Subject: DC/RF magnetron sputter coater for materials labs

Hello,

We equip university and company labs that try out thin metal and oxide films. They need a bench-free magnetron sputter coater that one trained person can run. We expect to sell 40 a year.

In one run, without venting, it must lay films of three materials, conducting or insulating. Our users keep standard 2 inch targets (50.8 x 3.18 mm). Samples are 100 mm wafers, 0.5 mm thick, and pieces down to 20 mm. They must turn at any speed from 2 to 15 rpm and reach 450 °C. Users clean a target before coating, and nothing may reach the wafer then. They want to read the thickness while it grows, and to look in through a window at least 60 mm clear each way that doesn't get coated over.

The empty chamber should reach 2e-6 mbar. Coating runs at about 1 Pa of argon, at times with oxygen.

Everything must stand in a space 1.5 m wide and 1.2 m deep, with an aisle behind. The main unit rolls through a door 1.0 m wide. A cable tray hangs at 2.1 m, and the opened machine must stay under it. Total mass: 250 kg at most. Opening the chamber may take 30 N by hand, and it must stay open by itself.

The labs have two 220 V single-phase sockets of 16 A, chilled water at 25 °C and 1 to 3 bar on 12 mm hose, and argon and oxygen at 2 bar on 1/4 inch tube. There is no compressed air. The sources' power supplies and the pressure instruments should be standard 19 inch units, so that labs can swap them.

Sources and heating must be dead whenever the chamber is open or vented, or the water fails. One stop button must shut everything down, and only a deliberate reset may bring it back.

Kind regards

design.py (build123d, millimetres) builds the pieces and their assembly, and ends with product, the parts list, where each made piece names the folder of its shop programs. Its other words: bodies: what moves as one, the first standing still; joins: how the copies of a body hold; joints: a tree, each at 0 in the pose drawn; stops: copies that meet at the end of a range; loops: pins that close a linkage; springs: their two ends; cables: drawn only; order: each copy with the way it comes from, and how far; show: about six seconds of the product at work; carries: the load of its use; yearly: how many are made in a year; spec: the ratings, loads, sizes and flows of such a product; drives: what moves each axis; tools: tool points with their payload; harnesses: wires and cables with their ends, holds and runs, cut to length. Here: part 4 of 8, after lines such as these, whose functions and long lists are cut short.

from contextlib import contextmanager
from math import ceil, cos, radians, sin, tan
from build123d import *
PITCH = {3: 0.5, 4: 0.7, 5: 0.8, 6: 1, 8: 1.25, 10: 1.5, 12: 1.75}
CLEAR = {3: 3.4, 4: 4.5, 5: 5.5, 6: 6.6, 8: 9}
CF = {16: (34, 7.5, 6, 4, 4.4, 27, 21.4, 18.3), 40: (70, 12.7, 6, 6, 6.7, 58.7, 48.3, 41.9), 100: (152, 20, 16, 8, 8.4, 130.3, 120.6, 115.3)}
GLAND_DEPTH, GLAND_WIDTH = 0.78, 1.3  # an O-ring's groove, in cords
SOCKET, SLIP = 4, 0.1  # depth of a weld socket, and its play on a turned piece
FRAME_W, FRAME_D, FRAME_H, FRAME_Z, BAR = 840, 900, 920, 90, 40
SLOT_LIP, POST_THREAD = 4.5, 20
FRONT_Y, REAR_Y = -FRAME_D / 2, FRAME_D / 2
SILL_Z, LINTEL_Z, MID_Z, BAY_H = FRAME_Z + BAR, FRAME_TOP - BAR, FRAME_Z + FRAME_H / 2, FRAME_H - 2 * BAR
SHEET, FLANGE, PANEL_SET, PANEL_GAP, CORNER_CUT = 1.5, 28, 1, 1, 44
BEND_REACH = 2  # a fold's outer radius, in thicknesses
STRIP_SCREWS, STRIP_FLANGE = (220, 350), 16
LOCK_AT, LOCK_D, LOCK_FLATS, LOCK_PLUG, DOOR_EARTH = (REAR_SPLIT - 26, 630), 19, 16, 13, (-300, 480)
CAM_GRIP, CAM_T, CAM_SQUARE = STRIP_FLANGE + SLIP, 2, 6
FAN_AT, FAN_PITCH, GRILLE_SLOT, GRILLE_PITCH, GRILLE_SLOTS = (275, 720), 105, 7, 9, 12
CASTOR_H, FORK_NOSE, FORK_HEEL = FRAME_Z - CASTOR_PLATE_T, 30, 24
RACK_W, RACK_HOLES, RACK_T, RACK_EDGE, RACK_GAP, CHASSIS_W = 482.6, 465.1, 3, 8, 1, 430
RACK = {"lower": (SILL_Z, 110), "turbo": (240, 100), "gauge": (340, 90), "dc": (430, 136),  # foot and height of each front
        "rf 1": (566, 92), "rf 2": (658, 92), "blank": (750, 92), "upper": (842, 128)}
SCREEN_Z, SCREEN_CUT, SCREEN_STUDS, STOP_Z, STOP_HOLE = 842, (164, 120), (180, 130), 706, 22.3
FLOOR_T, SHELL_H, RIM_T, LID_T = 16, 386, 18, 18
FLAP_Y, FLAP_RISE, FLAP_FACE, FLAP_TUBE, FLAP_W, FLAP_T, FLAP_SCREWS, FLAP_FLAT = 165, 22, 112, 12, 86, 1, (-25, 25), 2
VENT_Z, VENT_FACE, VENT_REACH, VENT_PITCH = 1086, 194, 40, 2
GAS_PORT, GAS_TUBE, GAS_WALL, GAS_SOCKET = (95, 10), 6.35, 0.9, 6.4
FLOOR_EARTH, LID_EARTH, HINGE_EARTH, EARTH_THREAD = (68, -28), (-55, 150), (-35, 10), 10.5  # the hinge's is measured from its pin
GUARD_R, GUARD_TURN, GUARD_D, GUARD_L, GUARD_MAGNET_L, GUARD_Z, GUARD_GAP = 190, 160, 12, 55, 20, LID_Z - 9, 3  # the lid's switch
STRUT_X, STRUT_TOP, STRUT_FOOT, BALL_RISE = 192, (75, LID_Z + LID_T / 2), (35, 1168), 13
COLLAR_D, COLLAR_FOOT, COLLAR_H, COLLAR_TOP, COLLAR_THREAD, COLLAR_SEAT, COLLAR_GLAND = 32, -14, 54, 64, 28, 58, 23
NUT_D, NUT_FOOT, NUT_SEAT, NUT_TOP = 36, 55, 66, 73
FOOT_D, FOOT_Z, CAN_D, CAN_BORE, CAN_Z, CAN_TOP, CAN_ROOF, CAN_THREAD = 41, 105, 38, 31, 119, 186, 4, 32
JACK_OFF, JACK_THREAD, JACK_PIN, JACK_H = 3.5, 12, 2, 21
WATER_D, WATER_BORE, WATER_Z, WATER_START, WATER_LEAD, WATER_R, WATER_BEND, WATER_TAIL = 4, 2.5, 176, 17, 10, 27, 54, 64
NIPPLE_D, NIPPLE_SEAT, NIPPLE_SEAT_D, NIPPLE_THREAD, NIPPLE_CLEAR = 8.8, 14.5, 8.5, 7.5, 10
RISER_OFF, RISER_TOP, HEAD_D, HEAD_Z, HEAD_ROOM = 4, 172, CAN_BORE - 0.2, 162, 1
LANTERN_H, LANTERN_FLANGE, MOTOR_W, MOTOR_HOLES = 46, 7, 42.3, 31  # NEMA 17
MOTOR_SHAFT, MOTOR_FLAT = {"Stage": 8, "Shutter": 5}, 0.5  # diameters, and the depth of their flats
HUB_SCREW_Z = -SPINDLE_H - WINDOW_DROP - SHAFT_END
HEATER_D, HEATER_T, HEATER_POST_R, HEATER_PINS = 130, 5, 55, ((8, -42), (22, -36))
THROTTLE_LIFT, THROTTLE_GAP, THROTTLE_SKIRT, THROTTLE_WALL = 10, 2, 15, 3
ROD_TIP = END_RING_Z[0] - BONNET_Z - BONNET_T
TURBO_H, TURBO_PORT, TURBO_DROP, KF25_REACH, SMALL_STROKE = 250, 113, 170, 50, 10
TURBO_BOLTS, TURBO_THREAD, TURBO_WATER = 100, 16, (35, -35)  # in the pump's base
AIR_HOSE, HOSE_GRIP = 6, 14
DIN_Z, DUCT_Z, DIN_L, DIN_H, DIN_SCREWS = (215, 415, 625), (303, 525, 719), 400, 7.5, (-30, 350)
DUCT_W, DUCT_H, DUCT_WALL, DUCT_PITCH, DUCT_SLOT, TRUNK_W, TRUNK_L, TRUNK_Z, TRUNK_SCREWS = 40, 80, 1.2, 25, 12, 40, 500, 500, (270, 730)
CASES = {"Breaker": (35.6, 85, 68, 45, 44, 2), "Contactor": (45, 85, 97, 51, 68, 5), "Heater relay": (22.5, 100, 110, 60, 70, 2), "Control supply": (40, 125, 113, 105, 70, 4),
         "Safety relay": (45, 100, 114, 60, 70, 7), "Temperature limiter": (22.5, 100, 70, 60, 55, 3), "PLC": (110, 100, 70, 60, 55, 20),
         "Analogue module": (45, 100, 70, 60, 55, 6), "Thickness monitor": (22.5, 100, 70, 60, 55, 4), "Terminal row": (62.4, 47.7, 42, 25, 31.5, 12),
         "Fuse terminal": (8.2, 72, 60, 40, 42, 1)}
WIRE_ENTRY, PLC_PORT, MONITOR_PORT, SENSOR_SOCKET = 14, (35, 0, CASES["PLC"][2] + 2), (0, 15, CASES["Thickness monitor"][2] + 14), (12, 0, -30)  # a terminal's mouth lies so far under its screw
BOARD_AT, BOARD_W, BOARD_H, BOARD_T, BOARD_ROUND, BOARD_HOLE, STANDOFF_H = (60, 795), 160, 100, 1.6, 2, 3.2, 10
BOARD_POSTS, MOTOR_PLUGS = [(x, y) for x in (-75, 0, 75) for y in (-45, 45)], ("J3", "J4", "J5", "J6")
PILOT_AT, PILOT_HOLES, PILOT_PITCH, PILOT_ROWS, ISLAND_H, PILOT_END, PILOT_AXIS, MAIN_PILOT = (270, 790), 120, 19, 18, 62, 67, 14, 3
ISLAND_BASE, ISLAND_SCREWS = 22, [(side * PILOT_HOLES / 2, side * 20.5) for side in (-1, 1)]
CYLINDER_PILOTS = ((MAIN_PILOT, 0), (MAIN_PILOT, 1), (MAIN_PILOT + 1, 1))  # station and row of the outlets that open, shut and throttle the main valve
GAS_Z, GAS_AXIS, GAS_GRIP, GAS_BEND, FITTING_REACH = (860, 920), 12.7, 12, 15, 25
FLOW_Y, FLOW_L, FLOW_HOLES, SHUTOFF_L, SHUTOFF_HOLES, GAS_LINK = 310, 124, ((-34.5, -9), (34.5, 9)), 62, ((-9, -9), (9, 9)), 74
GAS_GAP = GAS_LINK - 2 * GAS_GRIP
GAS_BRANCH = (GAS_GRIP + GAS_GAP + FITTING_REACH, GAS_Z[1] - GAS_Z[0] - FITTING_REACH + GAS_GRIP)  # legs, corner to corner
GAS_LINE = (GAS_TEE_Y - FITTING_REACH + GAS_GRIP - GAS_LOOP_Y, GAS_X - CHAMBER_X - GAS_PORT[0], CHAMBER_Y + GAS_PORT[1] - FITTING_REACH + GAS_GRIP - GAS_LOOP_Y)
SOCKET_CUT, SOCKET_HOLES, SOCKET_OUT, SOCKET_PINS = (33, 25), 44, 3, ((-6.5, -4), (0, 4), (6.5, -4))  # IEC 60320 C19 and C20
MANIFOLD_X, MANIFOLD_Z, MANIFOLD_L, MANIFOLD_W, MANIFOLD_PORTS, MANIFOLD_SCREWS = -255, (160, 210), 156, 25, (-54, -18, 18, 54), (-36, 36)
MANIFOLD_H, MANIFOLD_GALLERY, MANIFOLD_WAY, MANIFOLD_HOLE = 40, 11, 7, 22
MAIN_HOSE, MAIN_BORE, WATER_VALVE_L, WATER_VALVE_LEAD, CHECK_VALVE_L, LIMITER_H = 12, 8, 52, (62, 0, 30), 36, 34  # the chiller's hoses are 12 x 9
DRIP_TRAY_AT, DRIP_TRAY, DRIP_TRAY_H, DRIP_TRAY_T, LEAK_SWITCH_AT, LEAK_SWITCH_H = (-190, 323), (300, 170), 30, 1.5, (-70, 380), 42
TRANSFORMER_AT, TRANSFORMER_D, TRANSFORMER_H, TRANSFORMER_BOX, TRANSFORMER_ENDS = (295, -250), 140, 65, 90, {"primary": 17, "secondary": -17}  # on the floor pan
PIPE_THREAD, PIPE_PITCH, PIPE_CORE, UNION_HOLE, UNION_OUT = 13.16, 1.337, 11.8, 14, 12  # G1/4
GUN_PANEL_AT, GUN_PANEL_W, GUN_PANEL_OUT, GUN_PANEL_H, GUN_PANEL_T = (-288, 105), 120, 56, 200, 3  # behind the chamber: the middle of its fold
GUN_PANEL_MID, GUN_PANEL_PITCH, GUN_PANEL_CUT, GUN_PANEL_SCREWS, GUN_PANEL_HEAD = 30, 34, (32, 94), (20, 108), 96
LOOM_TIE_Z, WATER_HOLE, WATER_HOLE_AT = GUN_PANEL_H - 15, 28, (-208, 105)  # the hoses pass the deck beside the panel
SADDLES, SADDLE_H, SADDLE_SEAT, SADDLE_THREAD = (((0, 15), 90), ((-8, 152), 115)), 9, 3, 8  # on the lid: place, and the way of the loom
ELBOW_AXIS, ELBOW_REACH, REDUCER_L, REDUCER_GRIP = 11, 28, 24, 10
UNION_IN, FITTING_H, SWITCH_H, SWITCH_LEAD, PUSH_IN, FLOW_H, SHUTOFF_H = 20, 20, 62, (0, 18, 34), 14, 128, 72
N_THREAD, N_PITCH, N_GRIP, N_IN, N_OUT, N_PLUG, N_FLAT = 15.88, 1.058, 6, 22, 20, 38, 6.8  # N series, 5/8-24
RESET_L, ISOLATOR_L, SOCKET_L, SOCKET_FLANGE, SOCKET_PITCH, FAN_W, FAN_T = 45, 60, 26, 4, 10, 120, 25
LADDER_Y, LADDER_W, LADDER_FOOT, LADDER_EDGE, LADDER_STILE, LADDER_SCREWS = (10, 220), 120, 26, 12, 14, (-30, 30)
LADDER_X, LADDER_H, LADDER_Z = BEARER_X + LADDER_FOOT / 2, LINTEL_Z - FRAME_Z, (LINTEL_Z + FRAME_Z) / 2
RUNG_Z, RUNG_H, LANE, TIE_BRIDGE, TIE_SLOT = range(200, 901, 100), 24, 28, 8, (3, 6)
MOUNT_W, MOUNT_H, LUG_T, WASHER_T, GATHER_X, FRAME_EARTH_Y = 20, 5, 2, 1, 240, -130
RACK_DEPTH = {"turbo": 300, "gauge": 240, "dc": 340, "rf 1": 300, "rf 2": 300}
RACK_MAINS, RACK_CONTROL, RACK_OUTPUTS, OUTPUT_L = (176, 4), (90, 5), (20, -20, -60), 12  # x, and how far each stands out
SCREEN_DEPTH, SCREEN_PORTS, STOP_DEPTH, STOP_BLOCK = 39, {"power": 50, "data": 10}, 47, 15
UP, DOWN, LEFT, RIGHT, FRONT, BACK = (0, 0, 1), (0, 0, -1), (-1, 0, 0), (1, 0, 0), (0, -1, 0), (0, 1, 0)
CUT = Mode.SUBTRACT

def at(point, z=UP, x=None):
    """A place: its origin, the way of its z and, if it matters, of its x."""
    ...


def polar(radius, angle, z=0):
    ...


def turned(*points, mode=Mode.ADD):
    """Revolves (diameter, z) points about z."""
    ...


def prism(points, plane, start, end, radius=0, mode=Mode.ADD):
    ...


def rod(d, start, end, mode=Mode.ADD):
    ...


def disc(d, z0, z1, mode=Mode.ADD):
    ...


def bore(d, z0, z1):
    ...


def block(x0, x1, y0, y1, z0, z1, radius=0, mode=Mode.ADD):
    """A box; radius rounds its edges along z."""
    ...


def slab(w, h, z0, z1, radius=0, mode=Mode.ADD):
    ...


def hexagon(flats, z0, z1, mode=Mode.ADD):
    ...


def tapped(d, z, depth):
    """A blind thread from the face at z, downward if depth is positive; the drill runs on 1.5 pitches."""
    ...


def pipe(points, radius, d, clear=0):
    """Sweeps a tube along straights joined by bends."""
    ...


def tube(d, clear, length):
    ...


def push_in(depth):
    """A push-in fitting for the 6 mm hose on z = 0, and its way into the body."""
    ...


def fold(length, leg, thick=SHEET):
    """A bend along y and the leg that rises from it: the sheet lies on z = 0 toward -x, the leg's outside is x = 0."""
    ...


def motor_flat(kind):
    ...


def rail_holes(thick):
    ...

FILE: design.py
def make_din_rail():
    half = [(13.5, 0), (13.5, DIN_H - 1), (17.5, DIN_H - 1), (17.5, DIN_H), (12.5, DIN_H), (12.5, 1)]  # EN 60715, 35 x 7.5
    with BuildPart() as rail:
        prism([*half, *[(-y, z) for y, z in reversed(half)]], Plane.YZ, -DIN_L / 2, DIN_L / 2)
        rail_holes(1)
    return rail.part


def duct(length, width):
    """A slotted channel along x; the lid's lips catch in the grooves under its rim."""
    slab(length, width, 0, DUCT_H)
    slab(length, width - 2 * DUCT_WALL, 1, DUCT_H, mode=CUT)
    with GridLocations(0, width, 1, 2):
        slab(length, 1, DUCT_H - 4, DUCT_H - 2.5, mode=CUT)
    with GridLocations(DUCT_PITCH, 0, length // DUCT_PITCH - 1, 1):
        slab(DUCT_SLOT, width, 10, DUCT_H, mode=CUT)


def duct_lid(length, width):
    half = [(width / 2 + 1, 1), (width / 2 + 1, -4), (width / 2, -4), (width / 2 - 0.4, -3), (width / 2 - 0.4, -2.6), (width / 2, -2.6), (width / 2, 0)]
    with BuildPart() as lid:
        prism([*half, *[(-y, z) for y, z in reversed(half)]], Plane.YZ, -length / 2, length / 2)
    return lid.part


def make_wiring_duct():
    with BuildPart() as channel:
        duct(DIN_L, DUCT_W)
        rail_holes(1)
    return channel.part


def make_trunk_duct():
    """Its fingers are broken out where the three ducts meet it."""
    with BuildPart() as channel:
        duct(TRUNK_L, TRUNK_W)
        with Locations(*[(z - TRUNK_Z, TRUNK_W / 2) for z in DUCT_Z]):
            slab(2 * DUCT_PITCH, 10, 10, DUCT_H, mode=CUT)
        with Locations(*[(z - TRUNK_Z, 0) for z in TRUNK_SCREWS]):
            bore(CLEAR[4], 0, 1)
    return channel.part


def make_duct_lid():
    return duct_lid(DIN_L, DUCT_W)


def make_trunk_lid():
    return duct_lid(TRUNK_L, TRUNK_W)


def rail_device(piece):
    """A case whose back lies on the rail's face, z = 0, and whose catches reach behind the rail's lips."""
    width, height, depth, nose, shoulder, poles = CASES[piece]
    with BuildPart() as case:
        slab(width, height, -4, shoulder)
        slab(width, nose, shoulder, depth)
        slab(width, 35.2, -1.05, 0, mode=CUT)
        slab(width, 34, -4, -1.05, mode=CUT)
        with GridLocations(width / poles, height - 10, poles, 2):  # screws and wire entries
            bore(3.5, shoulder - 5, shoulder)
            slab(4, 10, shoulder - WIRE_ENTRY - 2.5, shoulder - WIRE_ENTRY + 2.5, mode=CUT)
    return case.part


def make_breaker():
    return rail_device("Breaker")


def make_contactor():
    return rail_device("Contactor")


def make_control_supply():
    return rail_device("Control supply")


def make_heater_relay():
    return rail_device("Heater relay")


def transformer_end(winding):
    return at((TRANSFORMER_ENDS[winding], TRANSFORMER_BOX, TRANSFORMER_H - 20), BACK)


def make_heater_transformer():
    """A potted toroid with a covered box for its terminals and fuses."""
    with BuildPart() as transformer:
        disc(TRANSFORMER_D, 0, TRANSFORMER_H)
        fillet(transformer.edges().sort_by(Axis.Z)[-1], 10)
        block(-34, 34, 50, TRANSFORMER_BOX, 20, TRANSFORMER_H - 8, 3)
        bore(8, 0, 16)
    return transformer.part


def make_safety_relay():
    return rail_device("Safety relay")


def make_temperature_limiter():
    return rail_device("Temperature limiter")


def make_fuse_terminal():
    return rail_device("Fuse terminal")


def make_plc():
    with BuildPart() as plc:
        add(rail_device("PLC"))
        with Locations(PLC_PORT):
            slab(16, 15, -3, 0)
    return plc.part


def make_analogue_module():
    return rail_device("Analogue module")


def make_thickness_monitor():
    """It has no display: rate and thickness are read on the touch panel."""
    with BuildPart() as monitor:
        add(rail_device("Thickness monitor"))
        with Locations(MONITOR_PORT):
            disc(10, -15, 0)  # BNC socket
    return monitor.part


def make_terminal_row():
    return rail_device("Terminal row")


def make_cable_ladder():
    """It stands between floor pan and bearer, y up; each rung has three bridges for cable ties."""
    reach, half = BEND_REACH * SHEET, LADDER_W / 2 - LADDER_STILE
    rungs = [z - LADDER_Z for z in (FRAME_Z + 5, *RUNG_Z, LINTEL_Z - 5)]
    with BuildPart() as ladder:
        slab(LADDER_W - 2 * reach, LADDER_H - 2 * reach, 0, SHEET)
        for turn, across, length, leg in ((0, LADDER_W, LADDER_H, LADDER_EDGE), (90, LADDER_H, LADDER_W, LADDER_FOOT)):
            flange = fold(length - 4 * reach, leg)
            with PolarLocations(across / 2, 2, turn):
                add(flange)
        for foot, top in zip(rungs, rungs[1:]):
            block(-half, half, foot + RUNG_H / 2, top - RUNG_H / 2, 0, SHEET, 8, CUT)
        with Locations(*[(0, y) for y in rungs[1:-1]]), GridLocations(LANE, 0, 3, 1), GridLocations(TIE_BRIDGE + TIE_SLOT[0], 0, 2, 1):
            slab(*TIE_SLOT, 0, SHEET, mode=CUT)
        with Locations(*[(x, 0, LADDER_FOOT / 2) for x in LADDER_SCREWS]):
            rod(CLEAR[5], (0, -LADDER_H / 2, 0), (0, LADDER_H / 2, 0), CUT)
    return ladder.part


def make_toothed_washer():
    return tube(12, 5.3, WASHER_T)


def make_floor_washer():
    return tube(18, 8.4, WASHER_T)


def make_tie_mount():
    with BuildPart() as mount:
        slab(MOUNT_W, MOUNT_W, 0, 2, 2)
        slab(10, 6, 2, MOUNT_H)
        slab(5.5, 6, 2, MOUNT_H - 1.2, mode=CUT)
    return mount.part


def make_drive_board():
    with BuildPart() as board:
        slab(BOARD_W, BOARD_H, 0, BOARD_T, BOARD_ROUND)
        with Locations(*BOARD_POSTS):
            bore(BOARD_HOLE, 0, BOARD_T)
    return board.part


def make_board_standoff():
    with BuildPart() as standoff:
        hexagon(5.5, 0, STANDOFF_H)
        bore(3, 0, STANDOFF_H)
    return standoff.part


def pilot_spot(valve, row):
    return Pos((3 - valve) * PILOT_PITCH, (0.5 - row) * PILOT_ROWS, ISLAND_H)


def make_pilot_valves():
    """The main cylinder's valve has two outlets, the others one; the throttle's shares a station. Without current, every valve that they work is shut."""
    with BuildPart() as island:
        slab(2 * PILOT_END, 50, 0, ISLAND_BASE, 2)
        with GridLocations(PILOT_PITCH, 0, 5, 1):
            slab(PILOT_PITCH - 1, 78, ISLAND_BASE, ISLAND_H - PUSH_IN, 2)
        with Locations(*[pilot_spot(valve, 0) for valve in range(1, 6)], *[pilot_spot(*pilot) for pilot in CYLINDER_PILOTS[1:]]), Locations((0, 0, -PUSH_IN)):
            push_in(8)
        with Locations(at((-PILOT_END, 0, PILOT_AXIS), LEFT)):
            push_in(PILOT_HOLES)
        block(PILOT_END - 14, PILOT_END, -16, 16, ISLAND_BASE, ISLAND_H - PUSH_IN, 2)  # socket
        with Locations(*ISLAND_SCREWS):
            bore(CLEAR[4], 0, ISLAND_BASE)
    return island.part


def ferrule_ends(*ends):
    """1/4 inch compression ends, each (mouth, way out, length), bored through."""
    for mouth, way, length in ends:
        with Locations(at(mouth, way)):
            disc(10, -length, 0)
            hexagon(14.3, -12, 0)
    for mouth, way, length in ends:
        with Locations(at(mouth, way)):
            bore(GAS_TUBE, -GAS_GRIP, 0)
            bore(4.6 if Vector(way).X else 4.4, -length - 2, 0)


def make_flow_controller():
    with BuildPart() as controller:
        slab(80, 28.5, 0, 26)
        slab(76, 28, 26, FLOW_H - 5, 2)
        slab(31, 13, 26, FLOW_H, 2)  # socket
        ferrule_ends(*[((side * FLOW_L / 2, 0, GAS_AXIS), (side, 0, 0), FLOW_L / 2) for side in (-1, 1)])
        with Locations(*FLOW_HOLES):
            bore(4, 0, 7)
    return controller.part


def make_gas_valve():
    with BuildPart() as valve:
        slab(28.5, 28.5, 0, 26)
        turned((0, 26), (22, 26), (22, 36), (34, 36), (34, SHUTOFF_H), (0, SHUTOFF_H))
        with Locations((0, 0, SHUTOFF_H)):
            push_in(8)
        ferrule_ends(*[((side * SHUTOFF_L / 2, 0, GAS_AXIS), (side, 0, 0), SHUTOFF_L / 2) for side in (-1, 1)])
        with Locations(*SHUTOFF_HOLES):
            bore(4, 0, 7)
    return valve.part


def gas_fitting(*ways):
    with BuildPart() as fitting:
        Box(13, 13, 13)
        ferrule_ends(*[(Vector(way) * FITTING_REACH, way, FITTING_REACH) for way in ways])
    return fitting.part


def make_gas_tee():
    return gas_fitting(LEFT, RIGHT, BACK)


def make_gas_elbow():
    return gas_fitting(RIGHT, UP)


def make_gas_bulkhead():
    """Its shoulder lies on the outside of the strip, z = 0."""
    inner = FLOW_Y + FLOW_L / 2 + GAS_GAP - REAR_Y - SHEET
    with BuildPart() as union:
        disc(UNION_HOLE, inner, 0)
        hexagon(17, 0, 5)
        ferrule_ends(((0, 0, 22), UP, 22 - inner))
        bore(GAS_TUBE, inner, inner + GAS_GRIP)
    return union.part


def thin_nut(d, flats):
    with BuildPart() as nut:
        hexagon(flats, 0, 4)
        bore(d, 0, 4)
    return nut.part


def make_union_nut():
    return thin_nut(UNION_HOLE, 17)


def make_coax_nut():
    return thin_nut(N_THREAD, 19)


def make_gas_link():
    return tube(GAS_TUBE, GAS_TUBE - 2 * GAS_WALL, GAS_LINK)


def make_gas_branch():
    run, drop = GAS_BRANCH
    with BuildPart() as branch:
        pipe([(0, 0, 0), (run, 0, 0), (run, -drop, 0)], GAS_BEND, GAS_TUBE, GAS_TUBE - 2 * GAS_WALL)
    return branch.part


def make_gas_line():
    loop, across, back = GAS_LINE
    with BuildPart() as line:
        pipe([(0, 0, 0), (0, -loop, 0), (-across, -loop, 0), (-across, back - loop, 0)], GAS_BEND, GAS_TUBE, GAS_TUBE - 2 * GAS_WALL)
    return line.part


def manifold_ends():
    return [at((side * MANIFOLD_L / 2, 0, MANIFOLD_H / 2), (side, 0, 0)) for side in (-1, 1)]


def make_water_manifold():
    """Its back lies on the water plate, z = 0; all ports are G1/4."""
    half = MANIFOLD_L / 2
    with BuildPart() as manifold:
        slab(MANIFOLD_L, MANIFOLD_W, 0, MANIFOLD_H)
        rod(MANIFOLD_GALLERY, (-half, 0, MANIFOLD_H / 2), (half, 0, MANIFOLD_H / 2), CUT)
        with Locations(at((0, 0, 0), DOWN), *manifold_ends(), *[Pos(x, 0, MANIFOLD_H) for x in MANIFOLD_PORTS]):
            bore(PIPE_THREAD, -10, 0)
            bore(PIPE_CORE, -13, 0)
            bore(MANIFOLD_WAY, -MANIFOLD_H / 2, 0)
        with Locations(*[(x, 0) for x in MANIFOLD_SCREWS]):
            tapped(5, 0, -10)
    return manifold.part


def make_water_fitting():
    with BuildPart() as fitting:
        disc(PIPE_THREAD, -8, 0)
        hexagon(17, 0, 7)
        disc(13, 7, FITTING_H)
        bore(5, -8, FITTING_H)
    return fitting.part


def make_flow_limiter():
    with BuildPart() as limiter:
        disc(PIPE_THREAD, -8, 0)
        hexagon(17, 0, LIMITER_H - 13)
        disc(13, 0, LIMITER_H)
        turned((0, -8), (5, -8), (5, 8), (1.5, 8), (1.5, 10), (5, 10), (5, LIMITER_H), (0, LIMITER_H), mode=CUT)
    return limiter.part


def make_chiller_fitting():
    with BuildPart() as fitting:
        disc(PIPE_THREAD, -7, 0)
        hexagon(20, 0, 5.5)
        disc(19.8, 0, 23)
        disc(17, 23, 26)
        bore(MAIN_BORE, -7, 3)
        bore(MAIN_HOSE, 3, 26)
    return fitting.part


def line_valve(length):
    """A G1/4 spigot under z = 0 and a G1/4 port at the top, bored through."""
    # Seat and poppet are left undrawn
    disc(PIPE_THREAD, -8, 0)
    hexagon(17, 0, length)
    bore(MAIN_BORE, -8, length)
    bore(PIPE_THREAD, length - 10, length)


def make_water_valve():
    reach, _, axis = WATER_VALVE_LEAD
    with BuildPart() as valve:
        block(-14, 22, -15, 15, 12, WATER_VALVE_L - 4, 3)
        rod(28, (22, 0, axis), (reach, 0, axis))  # coil
        line_valve(WATER_VALVE_L)
    return valve.part


def make_check_valve():
    with BuildPart() as valve:
        line_valve(CHECK_VALVE_L)
    return valve.part

def make_drip_tray():
    """It lies under every hose joint in the cabinet and holds 1.4 l; the leak switch shuts the water at 0.3."""
    with BuildPart() as pan:
        slab(*DRIP_TRAY, 0, DRIP_TRAY_H, 12)
        offset(amount=-DRIP_TRAY_T, openings=pan.faces().sort_by(Axis.Z)[-1])
    return pan.part


def make_leak_switch():
    with BuildPart() as switch:
        turned((0, 0), (32, 0), (32, 1), (8, 1), (8, 2), (26, 2), (26, 16), (8, 16), (8, 24), (14, 24), (14, LEAK_SWITCH_H), (0, LEAK_SWITCH_H))
    return switch.part


def make_manifold_plug():
    with BuildPart() as plug:
        disc(PIPE_THREAD, -8, 0)
        hexagon(17, 0, 5)
    return plug.part


def make_flow_switch():
    with BuildPart() as switch:
        disc(PIPE_THREAD, -8, 0)
        hexagon(22, 0, 48)
        block(-6, 6, 10, SWITCH_LEAD[1], 10, SWITCH_LEAD[2] + 6)
        disc(13, 48, SWITCH_H)
        bore(5, -8, SWITCH_H)
    return switch.part


def make_bulkhead_union():
    with BuildPart() as union:
        disc(UNION_HOLE, -UNION_IN, 0)
        hexagon(17, 0, 5)
        disc(12, 5, UNION_OUT)
        bore(AIR_HOSE - 2, -UNION_IN, UNION_OUT)
        bore(AIR_HOSE, UNION_OUT - HOSE_GRIP, UNION_OUT)
        bore(AIR_HOSE, -UNION_IN, HOSE_GRIP - UNION_IN)
    return union.part


def make_coax_bulkhead():
    with BuildPart() as adapter:
        hexagon(20, 0, 4)
        disc(N_THREAD, -N_IN, N_OUT)
        block(N_FLAT, N_THREAD, -N_THREAD, N_THREAD, -N_IN, 0, mode=CUT)  # the flat keys it in the panel's D hole
        bore(8.1, 11, N_OUT)
        bore(8.1, -N_IN, -13)
    return adapter.part


def make_coax_plug(crimp):
    """The jack ends on z = 0; crimp is the diameter of the cable's sleeve."""
    with BuildPart() as plug:
        turned((N_THREAD, -N_GRIP), (20, -N_GRIP), (20, 12), (14, 12), (14, 22), (crimp, 24), (crimp, N_PLUG), (0, N_PLUG), (0, 0), (N_THREAD, 0))
    return plug.part


def make_coax_elbow(crimp):
    """The jack ends on z = 0; the cable leaves along +x."""
    top = ELBOW_AXIS + crimp / 2 + 1
    with BuildPart() as plug:
        turned((N_THREAD, -N_GRIP), (20, -N_GRIP), (20, 4), (16, 4), (16, top), (0, top), (0, 0), (N_THREAD, 0))
        rod(crimp, (0, 0, ELBOW_AXIS), (ELBOW_REACH, 0, ELBOW_AXIS))
    return plug.part


def make_hose_reducer():
    """The water tube ends on z = 0; collet and seal close 0.1 under its size."""
    collet = WATER_D - 0.1
    with BuildPart() as union:
        turned((collet, -REDUCER_GRIP), (8, -REDUCER_GRIP), (8, -2), (10, 0), (10, REDUCER_L - REDUCER_GRIP), (WATER_BORE, REDUCER_L - REDUCER_GRIP), (WATER_BORE, 0), (collet, 0))
    return union.part


def make_tie_saddle():
    """The bundle lies along x; its tie passes under the two bridges."""
    with BuildPart() as saddle:
        slab(22, 16, 0, SADDLE_H, 3)
        with GridLocations(15, 0, 2, 1):
            slab(4, 16, SADDLE_SEAT, SADDLE_H - 2, mode=CUT)
        bore(CLEAR[4], 0, SADDLE_H)
        bore(8.5, SADDLE_SEAT, SADDLE_H)
    return saddle.part


def gun_panel_spots():
    return [(-GUN_PANEL_MID, GUN_PANEL_PITCH * k) for k in (1, 0, -1)]


def make_gun_panel():
    """The guns' leads plug in here; its upright leg carries the loom, and an RF lead well clear on each side of it."""
    half, head = GUN_PANEL_W / 2, GUN_PANEL_HEAD / 2
    with BuildPart() as panel:
        add(fold(GUN_PANEL_W, GUN_PANEL_H, GUN_PANEL_T))
        block(-GUN_PANEL_OUT, -BEND_REACH * GUN_PANEL_T, -half, half, 0, GUN_PANEL_T)
        for side in (-1, 1):
            prism([(side * half, 20), (side * half, GUN_PANEL_H), (side * head, GUN_PANEL_H)], Plane.YZ, -GUN_PANEL_T, 0, mode=CUT)
        with Locations(*gun_panel_spots()):  # D holes
            bore(N_THREAD + 0.2, 0, GUN_PANEL_T)
            block(N_FLAT + 0.1, N_THREAD / 2 + 1, -5, 5, 0, GUN_PANEL_T)
        with Locations((-GUN_PANEL_MID, 0)), GridLocations(*GUN_PANEL_SCREWS, 2, 2):
            bore(CLEAR[4], 0, GUN_PANEL_T)
        with Locations(*[at((0, y, LOOM_TIE_Z), LEFT) for _, y in gun_panel_spots()]), GridLocations(2 * TIE_BRIDGE, 0, 2, 1):
            slab(*TIE_SLOT, 0, GUN_PANEL_T, mode=CUT)
    return panel.part


def make_cabinet_fan():
    with BuildPart() as fan:
        slab(FAN_W, FAN_W, 0, FAN_T, 6)
        bore(FAN_W - 4, 0, FAN_T)
        disc(44, 0, 23)
        with PolarLocations(40, 4, 45):
            slab(42, 4, 0, 3)
        with Locations(*[Rot(0, 0, 360 / 7 * blade) * Pos(37, 0, 14) * Rot(35, 0, 0) for blade in range(7)]):
            Box(37, 22, 1.2)
        with GridLocations(FAN_PITCH, FAN_PITCH, 2, 2):
            bore(CLEAR[4], 0, FAN_T)
    return fan.part


def make_isolator():
    with BuildPart() as switch:
        slab(64, 64, 0, 5, 4)
        disc(44, 5, 14)
        slab(12, 50, 14, 30, 4)
        disc(22, -14, 0)
        slab(STOP_BLOCK, STOP_BLOCK, -ISOLATOR_L, -14)
    return switch.part


def make_reset_button():
    with BuildPart() as button:
        turned((0, -14), (22, -14), (22, 0), (29, 0), (29, 10), (23, 10), (23, 8), (0, 8))
        slab(STOP_BLOCK, STOP_BLOCK, -RESET_L, -14)
    return button.part


def mains_socket():
    w, h = SOCKET_CUT
    slab(SOCKET_HOLES + 10, h + 7, 0, SOCKET_FLANGE, 4)
    slab(w - 0.4, h - 0.4, -SOCKET_OUT, SOCKET_L, 2)
    with GridLocations(SOCKET_HOLES, 0, 2, 1):
        bore(CLEAR[3], 0, SOCKET_FLANGE)


def make_mains_inlet():
    with BuildPart() as inlet:
        mains_socket()
        slab(SOCKET_CUT[0] - 4, SOCKET_CUT[1] - 4, -SOCKET_OUT, 16, 2, CUT)
        with Locations(*SOCKET_PINS):
            slab(5, 2, 0, 16)
    return inlet.part


def make_pump_outlet():
    with BuildPart() as outlet:
        mains_socket()
        with Locations(*SOCKET_PINS):
            slab(5.5, 2.5, -SOCKET_OUT, 16, mode=CUT)
    return outlet.part


# ======== The pieces: material and finish, or what is bought

def thread(d, start, end, male=False, pitch=None):
    """A thread between two points of a piece; a number stands for that height on its z axis."""
    start, end = [list(Vector(0, 0, p) if isinstance(p, (int, float)) else Vector(p)) for p in (start, end)]
    return {"male": male, "d": d, "pitch": pitch or PITCH[d], "from": start, "to": end}


def holes(d, spots, z0, z1):
    return [thread(d, (x, y, z0), (x, y, z1)) for x, y, *_ in spots]


def cf_holes(size):
    _, thick, count, bolt, _, circle, *_ = CF[size]
    return holes(bolt, [polar(circle / 2, (k + 0.5) * 360 / count) for k in range(count)], 0, -thick)


def corners(w, h):
    return [(x * w / 2, y * h / 2) for x in (-1, 1) for y in (-1, 1)]


def output_thread(front):
    x, y, back = RACK_OUTPUTS[0], RACK[front][1] / 2, -RACK_T - RACK_DEPTH[front]
    return thread(N_THREAD, (x, y, back), (x, y, back - OUTPUT_L), True, N_PITCH)


PIECES = {}


def made(material, finish, *names, **more):
    for name in names:
        PIECES[name] = {"folder": name.lower().replace(" ", "_"), "material": material, "finish": finish, **more}


def bought(article, *parts, **more):
    """One article and its parts, each (name, material, finish, grams, threads...)."""
    for name, material, finish, grams, *threads in parts:
        PIECES[name] = {"bought": article, "material": material, "finish": finish, "grams": grams, **({"threads": threads} if threads else {}), **more}


STAINLESS, ALLOY, SHEET_ALLOY, COPPER, STEEL, FKM = "stainless steel 304", "aluminium 6061-T6", "aluminium 5052-H32", "copper OFHC", "mild steel S235", "rubber FKM"
BLUE, WHITE, CHARCOAL, SATIN = "#1565cf paint", "#e4e3e6 paint", "#444341 paint", "stainless"

made("aluminium 6063-T6", BLUE, "Post", "Cross rail", "Side rail", "Divider")
made(SHEET_ALLOY, BLUE, "Deck")
made(SHEET_ALLOY, WHITE, "Right panel", "Left panel", "Control panel", "Rear door", "Lower filler", "Upper filler")
made(SHEET_ALLOY, CHARCOAL, "Rack blank")
made(SHEET_ALLOY, "aluminium", "Deck skin", "Floor pan", "Mounting plate", "Cable ladder", "Service strip", "Water plate", "Front hanger", "Rear hanger", "Gas carrier", "Gun panel")
made(ALLOY, "aluminium", "Left rack bar", "Right rack bar", "Motor lantern")
made(STEEL, "zinc steel", "Castor plate")
made("stainless steel 430", SATIN, "Magnet yoke")
made(STAINLESS, SATIN, "Chamber shell", "Chamber rim", "Window tube", "Window flange", "Window baffle", "Flap tube", "Flap flange", "Neck tube",
     "Neck flange", "Sensor tube", "Sensor flange", "Vent port", "Floor port", "Hinge block", "Hinge tongue", "Catch clevis", "Catch fork", "Catch knob",
     "Shell strut post", "Lid strut post", "Gun flange", "Gun ferrule", "Gun stem", "Gun base", "Gun cover", "Target clamp", "Ground shield", "Stage shaft", "Shutter shaft",
     "Shutter blade", "Heater tray", "Heat shield", "Heater skirt", "Valve seat", "Valve barrel", "Valve branch", "Valve rim", "Valve bonnet", "Valve plate",
     "Spare port", "Port hood", "Switch lug")
made(STAINLESS, "blackened steel", "Window flap")
made(STAINLESS, SATIN, "Chamber floor", threads=holes(6, [polar(HEATER_POST_R, turn) for turn in (90, 210, 330)], FLOOR_T, FLOOR_T - 9) + holes(5, [FLOOR_EARTH], 0, EARTH_THREAD))
made(STAINLESS, SATIN, "Heater post", threads=[thread(6, -2, -8, True)])
made(STAINLESS, SATIN, "Lid", threads=holes(4, [spot for spot, _ in SADDLES], LID_T, LID_T - SADDLE_THREAD) + holes(5, [LID_EARTH], LID_T, LID_T - EARTH_THREAD))
made(STAINLESS, SATIN, "Gun collar", threads=[thread(COLLAR_THREAD, COLLAR_H + 2, COLLAR_TOP, True, 1)])
made(ALLOY, "nickel", "Gun nut", threads=[thread(COLLAR_THREAD, 0, NUT_SEAT - NUT_FOOT - 2, pitch=1)])
made(ALLOY, "nickel", "Gun foot", threads=[thread(CAN_THREAD, CAN_Z - FOOT_Z + 2, CAN_Z - FOOT_Z + 8, True, 1)])
made(STAINLESS, SATIN, "Gun can", threads=[thread(CAN_THREAD, 0, 10, pitch=1)])
made("PEEK", "#c9b99a plastic", "Water head", threads=[
    thread(5, *[(0, side * y, WATER_Z - HEAD_Z) for y in (NIPPLE_SEAT, NIPPLE_SEAT - NIPPLE_THREAD - 0.5)]) for side in (-1, 1)])
made("stainless steel 316L", SATIN, "Water riser", "Gas inlet", "Gas link", "Gas branch", "Gas line", "Valve bellows", "Bellows ring")
made("PEEK", "#c9b99a plastic", "Gun insulator", "Bolt sleeve")
made("PTFE", "white plastic", "Stem liner")
made(COPPER, "copper", "Cathode cap", "Cathode block")
made("stainless steel 310", SATIN, "Platen")
made("brass C360", "brass", "Gun contact", "Water manifold")
made("nickel alloy 625", SATIN, "Sample clip", flexible=True)
made("FR4", "green plastic", "Drive board")

bought("corner bracket for profile 40, slot 8, die-cast", ("Corner bracket", "aluminium A380", "aluminium", 28))
bought("swivel castor 72, stem M12, 100 kg", ("Castor stem", STEEL, "zinc steel", 130, thread(12, CASTOR_H, FRAME_Z - 0.5, True)),
       ("Castor fork", "PA6-GF30", "#8b8b8b plastic", 190), ("Castor wheel", "PA6", "#6c6c6c plastic", 120))
bought("rubber cable bush for a 70 hole, 7 deep", ("Deck bush", "rubber EPDM", "black rubber", 4))
bought("rubber cable bush for a 28 hole, 7 deep", ("Hose bush", "rubber EPDM", "black rubber", 1.6))
bought("rubber cable bush for a 12 hole, 7 deep", ("Lead bush", "rubber EPDM", "black rubber", 0.7))
bought("shim washer 5.3 x 15, 0.5 to 1.5 thick to suit", ("Panel shim", STAINLESS, SATIN, 1.2))
bought("shim washer 8.4 x 18, 0.2 to 2 thick to suit", ("Pump shim", STAINLESS, SATIN, 1.5))
bought("split rubber grommet 44 x 31", ("Hose grommet", "rubber EPDM", "black rubber", 8))
bought("rubber cable bush for a 10 hole, 3 deep", ("Lead grommet", "rubber EPDM", "black rubber", 0.4))
bought("lift-off hinge for profile 40 and a lapped 1.5 mm door, stop at 120 degrees", ("Post leaf", "zinc die-cast", "black paint", 52), ("Door leaf", "zinc die-cast", "black paint", 28))
bought("cam lock 19 x 16, cam 35, quarter turn with stops, 2 keys", ("Lock barrel", "zinc die-cast", "chrome", 18, thread(LOCK_D, 0, -STRIP_FLANGE, True, 1)),
       ("Lock plug", "zinc die-cast", "chrome", 13, thread(4, SLIP - CAM_GRIP - CAM_T, 7 - CAM_GRIP)), ("Lock cam", STEEL, "zinc steel", 10))
bought("panel nut M19 x 1", ("Lock nut", STEEL, "zinc steel", 4, thread(LOCK_D, 0, 4, pitch=1)))
bought("RF generator with matcher, 13.56 MHz 300 W, 220 V, 19 inch", ("RF supply", "aluminium", "#383736 paint", 5500, output_thread("rf 1")),
       ("RF bezel", "aluminium", "#9a958c paint", 15), ("RF screen", "glass", "#858c8e plastic", 35))
bought("DC sputter supply 600 V 500 W, 220 V, 19 inch", ("DC supply", "aluminium", "#d9d9db paint", 6000, output_thread("dc")),
       ("DC meter", "ABS", "black plastic", 15), ("DC readout", "acrylic", "#7a1820 plastic", 3))
bought("vacuum gauge controller, two Pirani and one ion, 220 V 40 W, 19 inch", ("Gauge controller", "aluminium", "#151515 paint", 2500),
       ("Gauge bezel", "aluminium", "#b5b2ac paint", 3), ("Keypad bezel", "aluminium", "#b5b2ac paint", 3), ("Gauge readout", "acrylic", "#7a1820 plastic", 1))
bought("turbomolecular pump controller 220 V 420 W, 19 inch", ("Turbo controller", "aluminium", "#151515 paint", 3600),
       ("Turbo fascia", "aluminium", "#9c9ca1 paint", 300), ("Turbo meter", "acrylic", "#7d8460 plastic", 3),
       ("Turbo stop key", "ABS", "#b02a22 plastic", 2), ("Turbo handle", "aluminium", "aluminium", 20))
bought("touch panel 7 inch on four M4 studs, 24 V 6 W", ("Touch glass", "glass", "#4fb0b5 plastic", 55),
       ("Touch panel", "PC-ABS V0", "#9d9a97 plastic", 700, *[thread(4, (x, y, 0), (x, y, -10), True) for x, y in corners(*SCREEN_STUDS)]))
bought("emergency stop button for a 22 mm hole, yellow collar, twist release, 2 NC",
       ("Stop button", "PA6", "#ecd24a plastic", 42, thread(22, -14, -0.5, True, 1.5)), ("Stop head", "PA6", "#e32d2d plastic", 14))
bought("fixing ring nut M22 x 1.5", ("Panel ring", "PA6", "grey plastic", 4, thread(22, 0, 6, pitch=1.5)))
bought("vacuum viewport CF100, tapped, view 98", ("Viewport", STAINLESS, SATIN, 1500, *cf_holes(100)), ("Viewport glass", "glass", "clear", 112))
bought("magnetic rotary feedthrough CF16, hand knob with friction brake and stops at 0 and 90 degrees, shaft 6", ("Flap drive", STAINLESS, "chrome", 120, *cf_holes(16)),
       ("Flap knob", STAINLESS, SATIN, 150, *[thread(3, (0, -FLAP_FLAT, FLAP_FACE + x), (0, 3, FLAP_FACE + x)) for x in FLAP_SCREWS]))
bought("quartz crystal thickness sensor 6 MHz on CF40 feedthrough, water-cooled", ("Thickness sensor", STAINLESS, "chrome", 480),
       ("Sensor pipe cap", "PVC", "#eda124 plastic", 2))
bought("vacuum angle valve KF16, hand wheel", ("Vent valve", "aluminium", "aluminium", 330, thread(10, 58, 94, pitch=VENT_PITCH)),
       ("Vent knob", "aluminium", "aluminium", 130, thread(10, 46, 94, True, VENT_PITCH)))
bought("wrapped bush 12 x 14 x 15, PTFE lined", ("Hinge bush", "phosphor bronze", "bronze", 5))
bought("swing bolt DIN 444 M8 x 45", ("Swing bolt", STAINLESS, "blackened steel", 24, thread(8, 20, 45, True)))
bought("magnetic safety switch M12 x 1, two reed contacts 24 V 0.5 A, with its lead", ("Lid switch", "PBT-GF30", "grey plastic", 20, thread(GUARD_D, 10, GUARD_L, True, 1)))
bought("actuating magnet M12 x 1", ("Lid magnet", "PBT-GF30", "grey plastic", 8, thread(GUARD_D, 0, GUARD_MAGNET_L, True, 1)))
bought("panel nut M12 x 1", ("Switch nut", "brass CW617N", "nickel", 4, thread(GUARD_D, 0, 4, pitch=1)))
bought("gas spring 10/22, stroke 140, length 417, 270 N, progression 1.25, ball sockets, locking tube that latches at 412 and is pressed aside by hand",
       ("Strut stud", STEEL, "chrome", 12, thread(8, (-BALL_RISE, 0, 0), (-BALL_RISE - 12, 0, 0), True)),
       ("Strut socket", STEEL, "chrome", 30), ("Strut tube", STEEL, "#5d5856 paint", 220), ("Strut rod", "steel C45", "chrome", 160),
       ("Strut lock", STEEL, "#5d5856 paint", 140))
bought("N jack, bulkhead M12 x 1, long pin, 1 kV", ("Gun jack", "brass C360", "nickel", 32, thread(JACK_THREAD, 0, -CAN_ROOF, True, 1), thread(N_THREAD, 9, JACK_H, True, N_PITCH)))
bought("solder-in socket with spring louvres for a 2 mm pin, gold-plated", ("Contact socket", "brass C360", "brass", 0.5))
bought("push-in fitting M5 for a 4 mm tube, PVDF, with sealing ring", ("Water nipple", "PVDF", "#b9b4aa plastic", 1.2, thread(5, 0, -NIPPLE_THREAD, True)))
bought("canted coil contact spring for a 19.05 shaft, wire 0.25, silver-plated", ("Contact spring", "beryllium copper", "nickel", 0.4), flexible=True)
bought("slit clamp collar 19.05 x 32 x 6, with its screw", ("Stop collar", "aluminium", "aluminium", 9))
bought("water hose 4 x 2.5, polyamide, cut to length", ("Water tube", "PA12", "#a39c90 plastic", 0.8), flexible=True)
bought("ring magnet NdFeB N42SH 46 x 36 x 12", ("Ring magnet", "magnet NdFeB", "nickel", 58))
bought("disc magnet NdFeB N42SH 14 x 12", ("Centre magnet", "magnet NdFeB", "nickel", 14))
bought("sputter target 50.8 x 3.18", ("Target", "titanium grade 2", SATIN, 29))
bought("ferrofluid rotary feedthrough on two ball bearings, hollow shaft 10 with clamp, flange 62, PFPE fluid, leak under 1e-9 mbar l/s",
       ("Ferrofluid seal", STAINLESS, SATIN, 450), ("Seal quill", "stainless steel 430", SATIN, 60))
bought("external circlip DIN 471, 10 x 1", ("Circlip", "spring steel", "blackened steel", 0.4), flexible=True)
for _kind, _bore in MOTOR_SHAFT.items():
    bought(f"beam coupling {_bore} x 10, one clamp hub, one tapped M3",
           (_kind + " coupling", "aluminium", "aluminium", 16, thread(3, (10, 0, HUB_SCREW_Z), (motor_flat(_kind), 0, HUB_SCREW_Z))))
bought("NEMA 17 stepper motor with planetary gearbox 5:1, D shaft 8, 24 V 1.2 A, 1.8 N m",
       ("Stage motor", STEEL, "black paint", 500, *holes(3, corners(MOTOR_HOLES, MOTOR_HOLES), 0, -4.5)), ("Stage motor shaft", STAINLESS, "ground steel", 17))
bought("NEMA stepper motor 17, 42 x 40, D shaft 5, 24 V 1.2 A, 0.42 N m",
       ("Shutter motor", STEEL, "black paint", 276, *holes(3, corners(MOTOR_HOLES, MOTOR_HOLES), 0, -4.5)), ("Shutter motor shaft", STAINLESS, "ground steel", 7))
bought("large washer 4.3 x 16 x 1.5, stainless", ("Blade washer", STAINLESS, SATIN, 2))
bought("alumina spacer 8 x 4.3 x 11", ("Ceramic spacer", "ceramic Al2O3", "white plastic", 1.5))
bought("ceramic heater 130 mm, 48 V 600 W, with twin type K thermocouple for control and cut-out",
       ("Heater", "ceramic AlN", "white plastic", 220), ("Thermocouple", "nickel alloy 625", SATIN, 4))
bought("silicon wafer 100 mm", ("Wafer", "crystal silicon", "chrome", 9.5), prop=True)
bought(f"three-position air cylinder 80 x 100, double acting, middle stop at {THROTTLE_LIFT}, long rod, with three reed switches", ("Valve cylinder", "aluminium", "#6cc5e9 paint", 1900),
       ("Valve piston", STAINLESS, "chrome", 800, thread(12, ROD_TIP, ROD_TIP - 14, True)))
bought("overpressure relief valve KF40, FKM poppet, opens 0.1 bar over the room", ("Relief valve", STAINLESS, SATIN, 120))
bought("weld elbow 1/4 compression with cap", ("Purge elbow", "stainless steel 316L", "chrome", 60))
bought("centring ring for ISO-K160 flanges, with FKM O-ring", ("ISO ring", STAINLESS, SATIN, 80), ("ISO seal", FKM, "black rubber", 20))
bought("double claw clamp for ISO-K160 flanges, M10", ("Claw bolt", "aluminium", "chrome", 60), ("Claw nut", "aluminium", "chrome", 22))
bought("turbomolecular pump with its motor, ISO-K160, 685 l/s, backing KF25, water-cooled",
       ("Turbopump", STAINLESS, SATIN, 9800, *holes(8, corners(TURBO_BOLTS, TURBO_BOLTS), -TURBO_H, TURBO_THREAD - TURBO_H)), ("Turbopump rotor", "aluminium", "aluminium", 1800))
bought("vacuum angle valve KF25, air cylinder to open, spring to shut", ("Angle valve", "aluminium", "aluminium", 240), ("Angle valve poppet", STAINLESS, SATIN, 40))
bought("vacuum tee KF25", ("Foreline tee", STAINLESS, SATIN, 190))
bought("vacuum elbow KF25", ("Foreline elbow", STAINLESS, SATIN, 140))
bought("vacuum bellows hose KF25, 270 long", ("Foreline hose", STAINLESS, SATIN, 150), flexible=True)
bought("vacuum bellows hose KF25, 750 long", ("Backing hose", STAINLESS, SATIN, 315), flexible=True)
bought("vacuum gauge KF25, Pirani, 24 V 1 W", ("Pirani gauge", STAINLESS, "grey paint", 120))
bought("vacuum gauge KF25, hot ion, 24 V 16 W", ("Ion gauge", STAINLESS, "grey paint", 294))
bought("electrical feedthrough KF25, 2 x 15 A 1000 V and two type K pairs, M23 socket", ("Heater feedthrough", STAINLESS, SATIN, 90),
       ("Feedthrough guide", "ceramic Al2O3", "white plastic", 52))
bought("safety isolating transformer 220 V to 48 V, 630 VA, toroidal, fused T4 A and 15 A, screen and centre tap earthed",
       ("Heater transformer", "PA6-GF30 V0", "black plastic", 4700, thread(8, 0, 16)))
bought("rotary vane pump 6 m3/h, KF25, anti-suck-back, 220 V 250 W", ("Backing pump", "aluminium", "#dcdcdc paint", 17700), ("Pump sight glass", "glass", "#dd9a2b plastic", 10),
       ("Pump exhaust cap", "PA6", "#3a3a3c plastic", 12), ("Pump plug", "PA6", "#6a6a6a plastic", 6), ("Pump handle", "PA6", "#70716f plastic", 60),
       ("Pump foot", "PA6", "#4a4a48 plastic", 30))
bought("oil-free air compressor 9 l, 0.8 MPa, 220 V 550 W", ("Compressor tank", STEEL, "#e6df94 paint", 4800), ("Compressor motor", "aluminium", "#cfcdd2 paint", 7200),
       ("Compressor fan", "PA6", "black plastic", 50), ("Compressor mount", "PA6", "black plastic", 40), ("Compressor switch", "ABS", "black plastic", 300),
       ("Compressor button", "ABS", "#ee1c1c plastic", 4), ("Compressor gauge", STEEL, "#b4bfc6 paint", 90), ("Compressor cock", "brass CW617N", "#c6dc3c paint", 80),
       ("Compressor elbow", "aluminium", "#1634b4 paint", 15), ("Compressor pipe", "PA6", "black plastic", 60), ("Compressor drain", "brass CW617N", "#14b0bc paint", 50))
bought("air hose 6 x 4, polyurethane", ("Air hose", "TPU", "#c6dc3c plastic", 6), flexible=True)
bought("DIN rail 35 x 7.5, 400 long", ("DIN rail", STEEL, "zinc steel", 130))
bought("slotted wiring duct 40 x 80, 400 long", ("Wiring duct", "PVC", "grey plastic", 85))
bought("slotted wiring duct 40 x 80, 500 long", ("Trunk duct", "PVC", "grey plastic", 105))
bought("lid for wiring duct 40, 400 long", ("Duct lid", "PVC", "grey plastic", 28))
bought("lid for wiring duct 40, 500 long", ("Trunk lid", "PVC", "grey plastic", 35))
bought("toothed contact washer 5.3 x 12 x 1", ("Toothed washer", STAINLESS, SATIN, 0.7))
bought("toothed contact washer 8.4 x 18 x 1", ("Floor washer", STAINLESS, SATIN, 1.5))
bought("cable tie mount 20 x 20, self-adhesive", ("Tie mount", "PA6", "white plastic", 1))
for _name, _article, _grams in (("Breaker", "circuit breaker 2-pole C13 with 30 mA residual current trip", 200),
                                ("Contactor", "rail contactor 25 A, three poles and an auxiliary contact, coil 24 V DC", 254),
                                ("Control supply", "power supply for DIN rail, 220 V in, 24 V 5 A out", 432), ("Heater relay", "rail solid state relay 10 A 240 V, soft start, control 24 V DC", 180),
                                ("Safety relay", "safety relay, two channels with cross-fault detection, feedback loop, monitored or automatic reset, 24 V", 170), ("PLC", "PLC CPU with signal board, 16 in, 17 out, 110 wide, 24 V", 415),
                                ("Temperature limiter", "safety temperature limiter, thermal cut-out for a type K thermocouple, 24 V", 110),
                                ("Fuse terminal", "rail fuse terminal with a 5 x 20 fuse, 1 A", 20),
                                ("Thickness monitor", "quartz thickness monitor for DIN rail, with oscillator, 24 V 2 W", 90),
                                ("Analogue module", "PLC analogue module, 4 in, 2 out, 45 wide, 24 V", 220), ("Terminal row", "row of 12 rail terminals 2.5 mm2 24 A, with plug-in bridges", 88)):
    bought(_article, (_name, "PA6-GF30 V0", "light grey plastic", _grams))
PIECES["Clinch nut"] = {"bought": "CLINCH M4"}
bought("hexagon standoff M3 x 10", ("Board standoff", "brass C360", "nickel", 2, thread(3, 0, STANDOFF_H)))
bought("pilot valve island, one 5/2 and five 3/2 solenoid valves with spring return, 24 V 2 W each", ("Pilot valves", "aluminium", "aluminium", 600))
bought("mass flow controller 1/4 compression, 0.2 slm, 24 V 4 W", ("Flow controller", "stainless steel 316L", "grey paint", 736, *holes(4, FLOW_HOLES, 0, 7)))
bought("gas diaphragm valve 1/4 compression, air to open", ("Gas valve", "stainless steel 316L", SATIN, 231, *holes(4, SHUTOFF_HOLES, 0, 7)))
bought("union tee 1/4 compression", ("Gas tee", "stainless steel 316L", SATIN, 70))
bought("union elbow 1/4 compression", ("Gas elbow", "stainless steel 316L", SATIN, 50))
bought("bulkhead union 1/4 compression, M14 x 1", ("Gas bulkhead", "stainless steel 316L", SATIN, 50, thread(UNION_HOLE, 0, -12, True, 1)))
bought("push-in bulkhead union 6 mm, M14 x 1", ("Bulkhead union", "brass CW617N", "nickel", 22, thread(UNION_HOLE, 0, -12, True, 1)))
bought("panel nut M14 x 1", ("Union nut", "brass CW617N", "nickel", 4, thread(UNION_HOLE, 0, 4, pitch=1)))
bought("N bulkhead adapter, jack to jack, 5/8-24, for a D hole",
       ("Coax bulkhead", "brass C360", "nickel", 45, thread(N_THREAD, 0, -N_IN, True, N_PITCH), thread(N_THREAD, 11, N_OUT, True, N_PITCH)))
bought("N plug, crimp, for RG400", ("Coax plug", "brass C360", "nickel", 30, thread(N_THREAD, -N_GRIP, 0, pitch=N_PITCH)))
bought("N plug, crimp, for RG393", ("Feeder plug", "brass C360", "nickel", 34, thread(N_THREAD, -N_GRIP, 0, pitch=N_PITCH)))
bought("N plug, right angle, crimp, for RG400", ("Coax elbow", "brass C360", "nickel", 36, thread(N_THREAD, -N_GRIP, 0, pitch=N_PITCH)))
bought("N plug, right angle, crimp, for RG393", ("Feeder elbow", "brass C360", "nickel", 44, thread(N_THREAD, -N_GRIP, 0, pitch=N_PITCH)))
bought("push-in reducing union, tube 4 to hose 6", ("Hose reducer", "PBT-GF30", "light grey plastic", 2))
bought("cable tie saddle 22 x 16, for an M4 screw", ("Tie saddle", "PA6", "light grey plastic", 2))
bought("panel nut 5/8-24", ("Coax nut", "brass C360", "nickel", 4, thread(N_THREAD, 0, 4, pitch=N_PITCH)))
PIPE_SPIGOT = thread(PIPE_THREAD, 0, -8, True, PIPE_PITCH)
bought("push-in fitting G1/4, 6 mm", ("Water fitting", "brass CW617N", "nickel", 18, PIPE_SPIGOT))
bought("screw plug G1/4", ("Manifold plug", "brass CW617N", "nickel", 16, PIPE_SPIGOT))
bought("constant flow limiter 1 l/min, G1/4 to push-in 6 mm", ("Flow limiter", "brass CW617N", "nickel", 40, PIPE_SPIGOT))
bought("push-in fitting G1/4, 12 mm", ("Chiller fitting", "brass CW617N", "nickel", 40, thread(PIPE_THREAD, 0, -7, True, PIPE_PITCH)))
bought("solenoid valve for water G1/4, normally shut, Kv 1, coil 24 V 5 W, with its lead",
       ("Water valve", "brass CW617N", "brass", 290, PIPE_SPIGOT, thread(PIPE_THREAD, WATER_VALVE_L, WATER_VALVE_L - 10, pitch=PIPE_PITCH)))
bought("check valve for water G1/4, Kv 1", ("Check valve", "brass CW617N", "nickel", 55, PIPE_SPIGOT, thread(PIPE_THREAD, CHECK_VALVE_L, CHECK_VALVE_L - 10, pitch=PIPE_PITCH)))
bought("drip tray 300 x 170 x 30, with adhesive pads", ("Drip tray", "PVC", "grey plastic", 160))
bought("float switch for a drip tray, trips at 6 mm, opening reed contact 24 V 1 A, with its lead", ("Leak switch", "PVC", "white plastic", 15))
bought("water flow switch G1/4, 0.5 l/min, reed contact 24 V 1 A", ("Flow switch", "brass CW617N", "brass", 110, PIPE_SPIGOT))
bought("fan 120 x 25, 24 V 4 W", ("Cabinet fan", "PBT-GF30 V0", "black plastic", 160))
bought("main isolator switch 2-pole 20 A 400 V, 22 mm hole", ("Isolator", "PA6 V0", "red plastic", 110, thread(22, -14, -0.5, True, 1.5)))
bought("reset push button for a 22 mm hole, 1 NO, 24 V", ("Reset button", "PA6", "blue plastic", 30, thread(22, -14, -0.5, True, 1.5)))
bought("IEC inlet C20 16 A 250 V", ("Mains inlet", "PA6 V0", "black plastic", 22))
bought("IEC outlet C19 16 A 250 V", ("Pump outlet", "PA6 V0", "black plastic", 24))


# ======== Fitting: each copy's place, body and joins, in the order of assembly

PLACES, BODIES, JOINS, ORDER = {}, {"frame": []}, [], []
TAGGED = {}  # the copy behind each tag of the circuit
BENCH = [ORDER]  # the steps being written: the product's, or those of a group that is built aside
SCREWS = {"Cap": "ISO4762", "Button": "ISO7380", "Sunk": "ISO10642", "Set": "ISO4026"}
FLIP = Rot(180, 0, 0)


def up(z):
    return Pos(0, 0, z)


def way_of(spot, way=UP):
    """A direction of that place, in the product's frame."""
    return [round(v, 6) for v in (spot * Pos(way)).position - spot.position]


def point_of(spot, point=(0, 0, 0)):
    return [round(v, 4) for v in (spot * Pos(point)).position]


def around(spot, radius, count, start=0):
    return [spot * Rot(0, 0, start + k * 360 / count) * Pos(radius, 0) for k in range(count)]


def last(piece, back=0):
    return f"{piece}-{len(PLACES[piece]) - back}"


def spot_of(copy):
    piece, number = copy.rsplit("-", 1)
    return PLACES[piece][int(number) - 1]


def place(piece, spot, body="frame"):
    PLACES.setdefault(piece, []).append(spot)
    BODIES.setdefault(body, []).append(last(piece))
    return last(piece)


def step(names, way=None, travel=40, **how):
    BENCH[-1].append({"put": names, **({"from": list(way), "travel": travel} if way and BENCH[-1] else {}), **how})


def fit(piece, spot, way=None, travel=40, body="frame", **joins):
    """One copy comes in from way (along its own z if left out); weld="Other" joins it to the last copy of that piece."""
    name = place(piece, spot, body)
    step([name], way or way_of(spot), travel)
    for kind, others in joins.items():
        JOINS.extend([name, last(other), kind] for other in others.split(", "))
    return name


def fit_all(piece, spots, travel=30, body="frame", onward=None):
    """Copies that come in along their own z, after a first move against onward if there is one: one step for each direction."""
    ways = {}
    for spot in spots:
        ways.setdefault(tuple(way_of(spot)), []).append(place(piece, spot, body))
    for way, names in ways.items():
        if onward:
            step(names, path=[list(Vector(way) * travel), list(onward)])
        else:
            step(names, way, travel)


def fit_unit(spot, parts, way=None, travel=40):
    """The parts of a bought unit in one step: each a piece, or (piece, body), or (piece, body, its place in the unit)."""
    parts = [(part,) if isinstance(part, str) else part for part in parts]
    names = [place(piece, spot * (more[1] if more[1:] else Location()), more[0] if more else "frame") for piece, *more in parts]
    step(names, way or way_of(spot), travel)
    return names


@contextmanager
def aside(name, way=None, travel=100, **how):
    """What is fitted inside is built on the bench, and then goes in as one."""
    BENCH.append([])
    yield
    steps = BENCH.pop()
    first = not BENCH[-1]
    BENCH[-1].append({"group": name, "steps": steps})
    step(["@" + name], None if first else way, travel, **how)


def screws(kind, d, length, spots, body="frame", finish=SATIN, travel=None, onward=None, vented=False, silvered=False):
    """Silvered screws don't seize in stainless threads that get hot in the vacuum."""
    piece = ("silvered " * silvered + "vented " * vented + kind).capitalize() + f" screw M{d}x{length}"
    PIECES[piece] = {"bought": f"{SCREWS[kind]} M{d}x{length}" + " vented" * vented + " silver-plated" * silvered, "material": STAINLESS, "finish": finish}
    fit_all(piece, spots, travel or length + 2, body, onward)


def nut_piece(d):
    PIECES[f"Nut M{d}"] = {"bought": f"ISO4032 M{d}", "material": STAINLESS, "finish": SATIN}
    return f"Nut M{d}"


def dowel(d, length, spot, **joins):
    PIECES[f"Dowel {d}x{length}"] = {"bought": f"ISO2338 {d}x{length}", "material": STAINLESS, "finish": SATIN}
    fit(f"Dowel {d}x{length}", spot, travel=length + 5, **joins)


def o_ring(ring, spot, body="frame", travel=20, **joins):
    piece = f"O ring {ring[0]}x{ring[1]}"
    PIECES[piece] = {"bought": f"ORING {ring[0]}x{ring[1]}", "material": FKM, "finish": "black rubber"}
    fit(piece, spot, travel=travel, body=body, **joins)


def face_ring(ring, face, body="frame", travel=20, **joins):
    """An O-ring in the groove of a face that looks along the place's z."""
    o_ring(ring, face * up(-round(GLAND_DEPTH * ring[1], 1) / 2), body, travel, **joins)


def hammer_nuts(d, seats):
    """They drop into the slots at these seats: z out of the profile, x along it."""
    piece = f"Hammer nut M{d}"
    bought(f"hammer nut for profile 40, slot 8, M{d}, steel", (piece, STEEL, "zinc steel", 5, thread(d, 2.2, -5)))
    for seat in seats:
        step([place(piece, seat * up(-SLOT_LIP))], way_of(seat), 14, turn={"at": point_of(seat), "axis": way_of(seat), "angle": 90})
